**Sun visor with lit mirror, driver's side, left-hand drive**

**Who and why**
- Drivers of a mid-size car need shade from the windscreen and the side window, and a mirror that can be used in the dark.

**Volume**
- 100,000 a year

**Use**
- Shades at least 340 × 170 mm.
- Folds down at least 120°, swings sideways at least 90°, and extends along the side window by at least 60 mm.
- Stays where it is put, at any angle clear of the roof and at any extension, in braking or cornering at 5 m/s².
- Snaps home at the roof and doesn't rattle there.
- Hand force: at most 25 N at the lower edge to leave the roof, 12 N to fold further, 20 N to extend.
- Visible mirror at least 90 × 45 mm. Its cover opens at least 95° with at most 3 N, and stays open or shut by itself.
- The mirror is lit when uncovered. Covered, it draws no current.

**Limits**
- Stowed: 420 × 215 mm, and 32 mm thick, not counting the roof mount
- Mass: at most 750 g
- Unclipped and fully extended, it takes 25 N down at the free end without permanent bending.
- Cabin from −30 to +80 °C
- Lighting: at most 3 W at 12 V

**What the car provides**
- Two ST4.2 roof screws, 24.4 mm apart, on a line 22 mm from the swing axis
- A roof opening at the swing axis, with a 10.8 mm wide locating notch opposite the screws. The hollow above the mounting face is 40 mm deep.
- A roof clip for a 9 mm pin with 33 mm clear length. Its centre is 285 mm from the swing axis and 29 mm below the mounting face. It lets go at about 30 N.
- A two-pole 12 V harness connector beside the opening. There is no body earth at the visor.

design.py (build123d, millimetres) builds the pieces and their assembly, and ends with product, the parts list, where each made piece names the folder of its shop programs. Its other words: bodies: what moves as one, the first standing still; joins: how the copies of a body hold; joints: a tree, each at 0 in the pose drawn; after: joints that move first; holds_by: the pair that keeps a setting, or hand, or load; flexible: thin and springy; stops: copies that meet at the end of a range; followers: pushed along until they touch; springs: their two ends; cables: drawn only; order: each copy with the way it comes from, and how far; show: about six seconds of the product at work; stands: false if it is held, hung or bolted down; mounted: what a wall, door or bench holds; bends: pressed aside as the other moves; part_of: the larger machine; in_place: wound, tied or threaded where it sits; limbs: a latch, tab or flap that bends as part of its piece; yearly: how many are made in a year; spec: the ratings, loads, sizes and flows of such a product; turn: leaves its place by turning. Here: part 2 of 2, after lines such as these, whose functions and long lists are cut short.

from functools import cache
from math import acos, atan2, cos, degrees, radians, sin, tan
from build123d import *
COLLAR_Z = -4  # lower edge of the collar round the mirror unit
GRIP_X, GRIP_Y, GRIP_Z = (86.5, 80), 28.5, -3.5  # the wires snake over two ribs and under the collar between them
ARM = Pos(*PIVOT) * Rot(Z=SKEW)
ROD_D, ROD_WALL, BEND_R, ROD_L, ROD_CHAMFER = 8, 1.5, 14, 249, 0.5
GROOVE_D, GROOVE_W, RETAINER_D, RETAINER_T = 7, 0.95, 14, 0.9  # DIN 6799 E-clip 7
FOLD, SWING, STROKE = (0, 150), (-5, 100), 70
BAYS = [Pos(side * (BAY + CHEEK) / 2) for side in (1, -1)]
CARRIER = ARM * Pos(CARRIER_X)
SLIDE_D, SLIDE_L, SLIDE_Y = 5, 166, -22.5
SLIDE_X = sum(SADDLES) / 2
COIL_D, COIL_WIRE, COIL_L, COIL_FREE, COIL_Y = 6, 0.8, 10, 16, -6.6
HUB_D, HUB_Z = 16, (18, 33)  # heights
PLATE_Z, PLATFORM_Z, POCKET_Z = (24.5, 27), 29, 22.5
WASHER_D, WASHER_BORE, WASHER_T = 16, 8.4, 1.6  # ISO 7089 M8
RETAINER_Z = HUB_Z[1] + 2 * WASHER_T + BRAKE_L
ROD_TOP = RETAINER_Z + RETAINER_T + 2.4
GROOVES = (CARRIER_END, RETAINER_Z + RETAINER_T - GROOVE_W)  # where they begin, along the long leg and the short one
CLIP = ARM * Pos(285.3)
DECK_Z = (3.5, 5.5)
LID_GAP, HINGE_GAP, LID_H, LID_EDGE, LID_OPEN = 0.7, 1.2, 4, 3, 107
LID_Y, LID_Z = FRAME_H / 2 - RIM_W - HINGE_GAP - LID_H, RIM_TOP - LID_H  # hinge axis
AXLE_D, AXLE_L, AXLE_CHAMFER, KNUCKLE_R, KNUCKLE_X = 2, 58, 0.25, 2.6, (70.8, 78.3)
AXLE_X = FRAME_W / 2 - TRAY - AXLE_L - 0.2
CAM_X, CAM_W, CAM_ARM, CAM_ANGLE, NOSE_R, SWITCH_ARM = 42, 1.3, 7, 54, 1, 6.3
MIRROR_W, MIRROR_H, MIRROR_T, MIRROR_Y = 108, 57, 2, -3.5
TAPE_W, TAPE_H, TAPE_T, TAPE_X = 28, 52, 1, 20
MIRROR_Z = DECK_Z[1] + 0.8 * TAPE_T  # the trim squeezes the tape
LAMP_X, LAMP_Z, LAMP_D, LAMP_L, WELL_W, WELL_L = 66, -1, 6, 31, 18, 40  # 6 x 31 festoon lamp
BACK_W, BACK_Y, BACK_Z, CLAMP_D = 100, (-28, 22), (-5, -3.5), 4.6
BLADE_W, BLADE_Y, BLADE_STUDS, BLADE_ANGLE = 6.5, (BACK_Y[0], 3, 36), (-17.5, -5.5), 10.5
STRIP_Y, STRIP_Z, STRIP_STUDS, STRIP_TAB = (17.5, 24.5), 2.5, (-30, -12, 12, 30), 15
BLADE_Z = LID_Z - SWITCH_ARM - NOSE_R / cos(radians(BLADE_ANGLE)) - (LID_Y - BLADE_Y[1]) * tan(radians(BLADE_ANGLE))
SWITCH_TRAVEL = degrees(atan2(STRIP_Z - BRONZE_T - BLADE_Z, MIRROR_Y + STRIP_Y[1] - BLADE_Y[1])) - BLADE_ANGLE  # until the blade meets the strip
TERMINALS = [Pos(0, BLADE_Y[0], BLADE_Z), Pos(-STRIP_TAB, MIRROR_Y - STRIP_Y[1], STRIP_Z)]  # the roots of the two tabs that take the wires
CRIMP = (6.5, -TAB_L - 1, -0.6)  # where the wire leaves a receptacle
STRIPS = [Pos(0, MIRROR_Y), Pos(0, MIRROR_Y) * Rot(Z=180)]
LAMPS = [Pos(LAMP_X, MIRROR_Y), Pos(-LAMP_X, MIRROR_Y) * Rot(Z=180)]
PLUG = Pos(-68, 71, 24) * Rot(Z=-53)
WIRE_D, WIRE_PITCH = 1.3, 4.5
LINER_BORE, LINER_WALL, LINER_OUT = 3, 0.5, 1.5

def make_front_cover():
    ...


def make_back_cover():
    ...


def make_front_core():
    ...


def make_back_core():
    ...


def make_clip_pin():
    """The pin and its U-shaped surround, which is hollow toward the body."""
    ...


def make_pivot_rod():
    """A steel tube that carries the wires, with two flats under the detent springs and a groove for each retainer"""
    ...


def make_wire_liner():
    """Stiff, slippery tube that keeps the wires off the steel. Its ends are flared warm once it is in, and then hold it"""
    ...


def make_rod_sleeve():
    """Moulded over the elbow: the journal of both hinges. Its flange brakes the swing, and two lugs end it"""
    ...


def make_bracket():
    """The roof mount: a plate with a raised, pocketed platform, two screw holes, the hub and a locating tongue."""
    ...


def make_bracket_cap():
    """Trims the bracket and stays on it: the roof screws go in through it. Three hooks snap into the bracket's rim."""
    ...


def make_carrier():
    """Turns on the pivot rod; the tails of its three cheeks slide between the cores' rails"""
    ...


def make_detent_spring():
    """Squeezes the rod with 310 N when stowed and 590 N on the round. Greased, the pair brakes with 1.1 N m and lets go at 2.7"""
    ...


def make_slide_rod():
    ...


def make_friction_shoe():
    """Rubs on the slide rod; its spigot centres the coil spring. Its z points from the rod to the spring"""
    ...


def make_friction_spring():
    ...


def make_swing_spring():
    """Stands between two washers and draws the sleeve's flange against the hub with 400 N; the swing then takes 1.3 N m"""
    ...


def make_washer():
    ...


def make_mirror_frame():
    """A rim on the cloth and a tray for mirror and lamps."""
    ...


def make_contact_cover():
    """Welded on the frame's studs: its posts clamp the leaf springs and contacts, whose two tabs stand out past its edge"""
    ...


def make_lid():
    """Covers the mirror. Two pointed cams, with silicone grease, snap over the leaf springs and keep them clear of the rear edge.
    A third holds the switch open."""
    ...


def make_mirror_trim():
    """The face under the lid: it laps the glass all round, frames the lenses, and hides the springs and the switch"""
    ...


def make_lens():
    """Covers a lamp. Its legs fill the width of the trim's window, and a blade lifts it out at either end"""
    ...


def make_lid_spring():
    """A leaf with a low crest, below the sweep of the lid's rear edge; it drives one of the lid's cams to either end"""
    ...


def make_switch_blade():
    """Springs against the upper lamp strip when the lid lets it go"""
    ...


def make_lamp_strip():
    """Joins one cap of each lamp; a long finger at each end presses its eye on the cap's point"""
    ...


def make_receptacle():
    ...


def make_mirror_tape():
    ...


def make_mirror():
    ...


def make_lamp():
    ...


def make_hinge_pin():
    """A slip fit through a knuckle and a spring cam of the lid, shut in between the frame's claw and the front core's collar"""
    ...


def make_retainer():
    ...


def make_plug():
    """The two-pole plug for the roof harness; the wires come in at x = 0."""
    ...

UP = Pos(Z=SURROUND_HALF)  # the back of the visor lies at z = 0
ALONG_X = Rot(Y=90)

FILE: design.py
if __name__ == "__main__":
    retainer, lid_spring, strip, lens, lamp = make_retainer(), make_lid_spring(), make_lamp_strip(), make_lens(), make_lamp()
    tape, hinge_pin, washer, detent_spring, receptacle = make_mirror_tape(), make_hinge_pin(), make_washer(), make_detent_spring(), make_receptacle()
    assembly = Compound(children=[
        UP * ARM * make_bracket(),  # Bracket-1
        UP * ARM * make_bracket_cap(),  # Bracket cap-1
        UP * ARM * make_pivot_rod(),  # Pivot rod-1
        UP * ARM * make_rod_sleeve(),  # Rod sleeve-1
        UP * ARM * make_wire_liner(),  # Wire liner-1
        *[UP * ARM * Pos(Z=z) * washer for z in (HUB_Z[1], RETAINER_Z - WASHER_T)],  # Washer
        UP * ARM * Pos(Z=HUB_Z[1] + WASHER_T) * make_swing_spring(),  # Swing spring-1
        UP * ARM * Pos(Z=RETAINER_Z) * retainer,  # Retainer-1
        UP * ARM * Pos(GROOVES[0] + GROOVE_W - RETAINER_T) * ALONG_X * retainer,  # Retainer-2
        UP * CARRIER * make_carrier(),  # Carrier-1
        *[UP * CARRIER * bay * detent_spring for bay in BAYS],  # Detent spring
        UP * CARRIER * BAYS[0] * Pos(0, COIL_Y) * Rot(X=90) * make_friction_spring(),  # Friction spring-1
        UP * CARRIER * BAYS[0] * Pos(0, SLIDE_Y) * Rot(X=-90) * make_friction_shoe(),  # Friction shoe-1
        UP * ARM * Pos(SLIDE_X, SLIDE_Y) * make_slide_rod(),  # Slide rod-1
        UP * make_front_core(),  # Front core-1
        UP * make_back_core(),  # Back core-1
        UP * make_front_cover(),  # Front cover-1
        UP * make_back_cover(),  # Back cover-1
        UP * CLIP * make_clip_pin(),  # Clip pin-1
        UP * make_mirror_frame(),  # Mirror frame-1
        UP * make_contact_cover(),  # Contact cover-1
        UP * make_lid(),  # Lid-1
        *[UP * Pos(side * AXLE_X, LID_Y, LID_Z) * Rot(Y=side * 90) * hinge_pin for side in (1, -1)],  # Hinge pin
        *[UP * Pos(side * CAM_X, 0, DECK_Z[0]) * lid_spring for side in (1, -1)],  # Lid spring
        UP * Pos(Z=BLADE_Z) * make_switch_blade(),  # Switch blade-1
        *[UP * place * Pos(Z=STRIP_Z) * strip for place in STRIPS],  # Lamp strip
        *[UP * place * Pos(Z=LAMP_Z) * lamp for place in LAMPS],  # Lamp
        *[UP * Pos(side * TAPE_X, MIRROR_Y, DECK_Z[1]) * tape for side in (1, -1)],  # Mirror tape
        UP * Pos(0, MIRROR_Y, MIRROR_Z) * make_mirror(),  # Mirror-1
        UP * Pos(0, MIRROR_Y) * make_mirror_trim(),  # Mirror trim-1
        *[UP * place * lens for place in LAMPS],  # Lens
        *[UP * place * receptacle for place in TERMINALS],  # Receptacle
        UP * PLUG * make_plug(),  # Plug-1
    ])


def at(place, x=0, y=0, z=0):
    return list((UP * place * Pos(x, y, z)).position)

def way(place, x=0, y=0, z=0):
    return list((place * Pos(x, y, z)).position - place.position)


def wire(side, finish, loop, terminal):
    """From the plug, in a loop over the bracket, down the rod, in a free bow across the chamber behind the far saddle, and through the grip to its tab."""
    y, under, elbow_mid = side * 0.7, BACK_Z[0] - WIRE_D, BEND_R * (1 - cos(radians(45)))
    return {"d": WIRE_D, "finish": finish, "through": [
        ["roof", at(PLUG, 3, side * WIRE_PITCH / 2), way(PLUG, -1)],
        ["roof", at(ARM, 34, 5.5 + y, ROD_TOP - 10), way(ARM, -1, 0.4, 0.9)],
        *[["roof", at(ARM, *point[:2], ROD_TOP + point[2]), way(ARM, *heading)] for point, heading in loop],
        ["arm", at(ARM, 0, y, ROD_TOP + LINER_OUT), [0, 0, -1]],
        ["arm", at(ARM, 0, y, BEND_R), [0, 0, -1]],
        ["arm", at(ARM, elbow_mid, y, elbow_mid), way(ARM, 1, 0, -1)],
        ["arm", at(ARM, BEND_R, y), way(ARM, 1)],
        ["carrier", at(ARM, ROD_L, 0, y), way(ARM, 1)],
        ["carrier", at(ARM, ROD_L + 6, -7, y), way(ARM, -0.1, -1)],
        ["visor", at(Pos(), 117, 38, y), [-0.4, -1, 0]],
        *[["visor", at(Pos(), x, GRIP_Y + y, z), [-1, 0, 0]] for x, z in
          ((GRIP_X[0], GRIP_Z + WIRE_D / 2), (sum(GRIP_X) / 2, COLLAR_Z - WIRE_D / 2), (GRIP_X[1], GRIP_Z + WIRE_D / 2), (BACK_W / 2 + 5, under))],
        ["visor", at(Pos(), 30 + y, BACK_Y[0], under), [-1, -1, 0.2]],
        ["visor", at(terminal, *CRIMP), [-1, 0, 0]]]}


GREY = "#c8c3c0 plastic"
LID_AXIS = at(Pos(), 0, LID_Y, LID_Z)
X_ARM, Y_ARM = way(ARM, 1), way(ARM, 0, 1)
product = {
    "name": "Car sun visor with lit vanity mirror",
    "yearly": 100000,
    "pieces": {
        "Bracket": {"folder": "bracket", "material": "PA6-GF30", "finish": "#bdb8b4 plastic"},
        "Bracket cap": {"folder": "bracket_cap", "material": "PP", "finish": "#bdb8b4 plastic"},
        "Pivot rod": {"folder": "pivot_rod", "material": "structural steel S355", "finish": "zinc steel"},
        "Rod sleeve": {"folder": "rod_sleeve", "material": "PBT-GF30", "finish": GREY},
        "Wire liner": {"bought": "nylon tube 4 x 0.5", "material": "PA12", "finish": "white plastic", "flexible": True},
        "Swing spring": {"folder": "swing_spring", "material": "spring steel", "finish": "blackened steel"},
        "Washer": {"bought": "ISO7089 M8"},
        "Retainer": {"bought": "DIN6799 7", "finish": "blackened steel"},
        "Carrier": {"folder": "carrier", "material": "acetal (POM)", "finish": "white plastic"},
        # the detent springs are coated with a bonded dry lubricant
        "Detent spring": {"folder": "detent_spring", "material": "spring steel", "finish": "blackened steel", "flexible": True},
        "Friction spring": {"folder": "friction_spring", "material": "spring steel", "finish": "steel"},
        "Friction shoe": {"folder": "friction_shoe", "material": "acetal (POM)", "finish": "white plastic"},
        "Slide rod": {"folder": "slide_rod", "material": "steel C45", "finish": "zinc steel"},
        "Front core": {"folder": "front_core", "material": "PP", "finish": "dark grey plastic"},
        "Back core": {"folder": "back_core", "material": "PP", "finish": "dark grey plastic"},
        # both covers are knitted cloth with a foam backing
        "Front cover": {"folder": "front_cover", "material": "fabric", "finish": "#bebab7 fabric"},
        "Back cover": {"folder": "back_cover", "material": "fabric", "finish": "#bebab7 fabric"},
        "Clip pin": {"folder": "clip_pin", "material": "acetal (POM)", "finish": GREY},
        "Mirror frame": {"folder": "mirror_frame", "material": "PC-ABS", "finish": GREY},
        "Contact cover": {"folder": "contact_cover", "material": "PC-ABS", "finish": GREY},
        "Lid": {"folder": "lid", "material": "PC-ABS", "finish": GREY},
        "Hinge pin": {"folder": "hinge_pin", "material": "stainless steel 304", "finish": "stainless steel"},
        "Lid spring": {"folder": "lid_spring", "material": "spring steel", "finish": "blackened steel", "flexible": True},
        "Switch blade": {"folder": "switch_blade", "material": "phosphor bronze", "finish": "tin"},
        "Lamp strip": {"folder": "lamp_strip", "material": "phosphor bronze", "finish": "tin", "flexible": True},
        "Lamp": {"bought": "festoon lamp bulb 6 x 31, 12 V 1.2 W", "material": "glass", "finish": "clear", "grams": 1},  # its two caps are metal
        "Mirror tape": {"folder": "mirror_tape", "material": "foam", "finish": "black foam"},
        "Mirror": {"bought": "mirror glass 108 x 57 x 2, safety backed", "material": "glass", "finish": "chrome"},
        "Mirror trim": {"folder": "mirror_trim", "material": "PC-ABS", "finish": GREY},
        "Lens": {"folder": "lens", "material": "PC", "finish": "clear"},
        "Receptacle": {"bought": "crimp flag receptacle for a 2.8 x 0.4 tab, 0.35 mm2", "material": "brass C260", "finish": "tin", "grams": 0.3},
        "Plug": {"bought": "2-pole plug with crimp terminals, 12 V 3 A", "material": "PA6", "finish": "white plastic", "grams": 2},
    },
    "bodies": {
        "roof": ["Bracket-1", "Bracket cap-1", "Plug-1"],  # the plug hangs on its wires until it meets the car's harness
        "arm": ["Pivot rod-1", "Rod sleeve-1", "Wire liner-1", "Washer-1", "Swing spring-1", "Washer-2", "Retainer-1", "Retainer-2"],
        "carrier": ["Carrier-1", "Detent spring-1", "Detent spring-2", "Friction spring-1", "Friction shoe-1"],
        "visor": ["Slide rod-1", "Front core-1", "Back core-1", "Front cover-1", "Back cover-1", "Clip pin-1", "Mirror frame-1", "Contact cover-1", "Lid spring-1", "Lid spring-2",
                  "Switch blade-1", "Lamp strip-1", "Lamp strip-2", "Lamp-1", "Lamp-2", "Mirror tape-1", "Mirror tape-2", "Mirror-1", "Mirror trim-1",
                  "Lens-1", "Lens-2", "Receptacle-1", "Receptacle-2"],
        "lid": ["Lid-1", "Hinge pin-1", "Hinge pin-2"],
    },
    "joins": [
        ["Bracket cap-1", "Bracket-1", "snap"], ["Rod sleeve-1", "Pivot rod-1", "overmould"],
        ["Retainer-1", "Pivot rod-1", "snap"], ["Retainer-2", "Pivot rod-1", "snap"],
        # a hot die melts the spikes' tips into the turned-in cloth; the melted heads are left off
        ["Front cover-1", "Front core-1", "weld"], ["Back cover-1", "Back core-1", "weld"],
        # infrared: the faces of posts, ties, saddles and the channel's wall are melted through masks while the halves lie open,
        # and then pressed together in padded nests. The stock that melts down is left off
        ["Front core-1", "Back core-1", "weld"],
        ["Clip pin-1", "Back core-1", "snap"], ["Clip pin-1", "Front core-1", "snap"], ["Mirror frame-1", "Front core-1", "snap"],
        ["Contact cover-1", "Mirror frame-1", "weld"],  # ultrasonic, on the studs; their shear steps are left off
        ["Mirror trim-1", "Mirror frame-1", "snap"], ["Receptacle-1", "Switch blade-1", "press"], ["Receptacle-2", "Lamp strip-2", "press"],
        *[join for n in (1, 2) for join in (
            [f"Detent spring-{n}", "Carrier-1", "snap"], [f"Lamp-{n}", "Lamp strip-1", "snap"], [f"Lamp-{n}", "Lamp strip-2", "snap"],
            [f"Mirror tape-{n}", "Mirror frame-1", "glue"], ["Mirror-1", f"Mirror tape-{n}", "glue"],
            [f"Lens-{n}", "Mirror frame-1", "snap"])],
    ],

    "joints": [
        # most of the swing's friction is between the sleeve's flange and the hub, which the swing spring draws together
        {"name": "swing", "type": "hinge", "on": "roof", "moves": "arm", "at": at(ARM, z=PLATE_Z[0]), "axis": [0, 0, -1], "range": SWING,
         "holds_by": ["Washer-1", "Bracket-1"]},
        # the fold has no stops of its own: the car's headliner and windscreen end it. Both detent springs hold it
        {"name": "fold", "type": "hinge", "on": "arm", "moves": "carrier", "at": at(CARRIER), "axis": X_ARM, "range": FOLD,
         "holds_by": ["Detent spring-1", "Pivot rod-1"]},
        {"name": "slide", "type": "slide", "on": "carrier", "moves": "visor", "at": at(CARRIER, y=SLIDE_Y), "axis": X_ARM, "range": [0, STROKE],
         "holds_by": ["Friction shoe-1", "Slide rod-1"]},
        {"name": "lid", "type": "hinge", "on": "visor", "moves": "lid", "at": LID_AXIS, "axis": [-1, 0, 0], "range": [0, LID_OPEN],
         "after": {"fold": 90}, "holds_by": ["Lid spring-1", "Lid-1"]},
    ],
    "stops": [
        *[{"joint": "swing", "at": end, "between": ["Rod sleeve-1", "Bracket-1"]} for end in SWING],
        *[{"joint": "slide", "at": end, "between": ["Carrier-1", "Back core-1"]} for end in (0, STROKE)],
        *[{"joint": "lid", "at": end, "between": ["Lid-1", "Mirror frame-1"]} for end in (0, LID_OPEN)],
        {"joint": "switch", "at": SWITCH_TRAVEL, "between": ["switch", "Lamp strip-1"]},
    ],
    "limbs": [{"name": "switch", "of": "Switch blade-1", "box": [[-BLADE_W, BLADE_Y[1], -1], [BLADE_W, BLADE_Y[2] + 1, 7]],
               "at": [0, BLADE_Y[1], 0], "axis": [1, 0, 0], "range": [0, SWITCH_TRAVEL]}],
    "followers": [{"joint": "switch", "between": ["switch", "Lid-1"], "toward": 1}],
    # the blade is its own spring, a leaf that bends along its length and not at a hinge
    "springs": [{"copy": "Switch blade-1", "from": ["visor", at(Pos(), 0, BLADE_Y[0], BLADE_Z)], "to": ["switch", at(Pos(), 0, LID_Y, LID_Z - SWITCH_ARM - NOSE_R)]}],
    "bends": [pair for n in (1, 2) for pair in ([f"Detent spring-{n}", "Pivot rod-1"], [f"Lid spring-{n}", "Lid-1"])],
    "cables": [
        wire(-1, "#3fb0e0 plastic", [((5.5, 6, 4), (-1, -0.4, 0.1)), ((0, 0, 6), (0.2, -1, 0.1)), ((9, -3, 7), (0.6, 0.8, 0)), ((6, 5, 7.5), (-1, 0, -0.1))], TERMINALS[0]),
        wire(1, "#6b4038 plastic", [((10, 8, 2.5), (-1, -0.3, 0.2)), ((3, -4, 4), (0, -1, -0.1)), ((-0.5, -23, -2), (-1, 0, 0)), ((-3, -6, 4), (0.1, 1, 0.3))], TERMINALS[1]),
    ],
    "order": [
        {"group": "slider", "steps": [
            {"put": ["Carrier-1"]},
            {"put": ["Friction spring-1"], "from": way(ARM, 0, -1), "travel": 25},
            {"put": ["Friction shoe-1"], "from": way(ARM, 0, -1), "travel": 20},
            {"put": ["Slide rod-1"], "from": way(ARM, -1), "travel": SLIDE_L}]},
        {"group": "back", "steps": [{"put": ["Back core-1"]}, {"put": ["Back cover-1"], "from": [0, 0, -1], "travel": 30}]},
        {"group": "front", "steps": [{"put": ["Front core-1"]}, {"put": ["Front cover-1"], "from": [0, 0, 1], "travel": 30}]},
        {"group": "vanity", "steps": [
            {"put": ["Mirror frame-1"]},
            {"put": ["Lid spring-1", "Lid spring-2", "Lamp strip-1", "Lamp strip-2"], "from": [0, 0, -1], "travel": 20},
            {"put": ["Switch blade-1"], "from": [0, 0, -1], "travel": 20},
            {"put": ["Contact cover-1"], "from": [0, 0, -1], "travel": 20},
            {"put": ["Mirror tape-1", "Mirror tape-2", "Lamp-1", "Lamp-2"], "from": [0, 0, 1], "travel": 25},
            {"put": ["Mirror-1"], "from": [0, 0, 1], "travel": 20},
            {"put": ["Mirror trim-1"], "from": [0, 0, 1], "travel": 20},
            {"put": ["Lens-1", "Lens-2"], "from": [0, 0, 1], "travel": 20},
            {"put": ["Lid-1"], "turn": {"at": LID_AXIS, "axis": [-1, 0, 0], "angle": 45}, "from": [0, 0, 1], "travel": 20},
            {"put": ["Hinge pin-1"], "from": [1, 0, 0], "travel": AXLE_L + 10},  # with the lid held down on its springs
            {"put": ["Hinge pin-2"], "from": [-1, 0, 0], "travel": AXLE_L + 10},
            {"put": ["Receptacle-1", "Receptacle-2"], "from": [0, -1, 0], "travel": 20}]},  # crimped on the wires, and pushed on just before the unit goes in
        {"group": "mount", "steps": [{"put": ["Bracket-1"]}, {"put": ["Bracket cap-1"], "from": [0, 0, -1], "travel": 15}]},
        {"put": ["Pivot rod-1"]},
        {"put": ["Rod sleeve-1"], "from": [0, 0, -1], "travel": 45},  # moulded in place
        {"put": ["Wire liner-1"], "in_place": "threaded"},  # both wires follow
        {"put": ["@slider"], "from": X_ARM, "travel": ROD_L},
        {"put": ["Retainer-2"], "from": Y_ARM, "travel": 15},
        {"put": ["Detent spring-1", "Detent spring-2"], "from": Y_ARM, "travel": 35},  # held open by a spreader, over the greased flats
        {"put": ["@back"], "from": [0, 0, -1], "travel": 30},
        {"put": ["@front"], "from": [0, 0, 1], "travel": 75},
        {"put": ["Clip pin-1"], "from": Y_ARM, "travel": 70},
        {"put": ["@vanity"], "from": [0, 0, 1], "travel": 30},
        {"put": ["@mount"], "from": [0, 0, 1], "travel": 45},
        *[{"put": [name], "from": [0, 0, 1], "travel": 30} for name in ("Washer-1", "Swing spring-1", "Washer-2")],
        {"put": ["Retainer-1"], "from": Y_ARM, "travel": 15},  # with the spring held down in a fixture
        {"put": ["Plug-1"], "from": [0, 0, 1], "travel": 20},
    ],
    "show": [
        {"move": {"fold": 90}, "seconds": 1.3}, {"move": {"lid": LID_OPEN}, "seconds": 1}, {"light": True, "seconds": 1},
        {"move": {"lid": 0}, "light": False, "seconds": 0.7}, {"move": {"swing": 90}, "seconds": 1.2}, {"move": {"slide": STROKE}, "seconds": 0.8},
    ],
    "stands": False, "mounted": ["Bracket-1"], "part_of": "car",
    "spec": {"size": [380, 193, None], "volts": 12, "watts": 2.4},  # the fuse is the car's
}
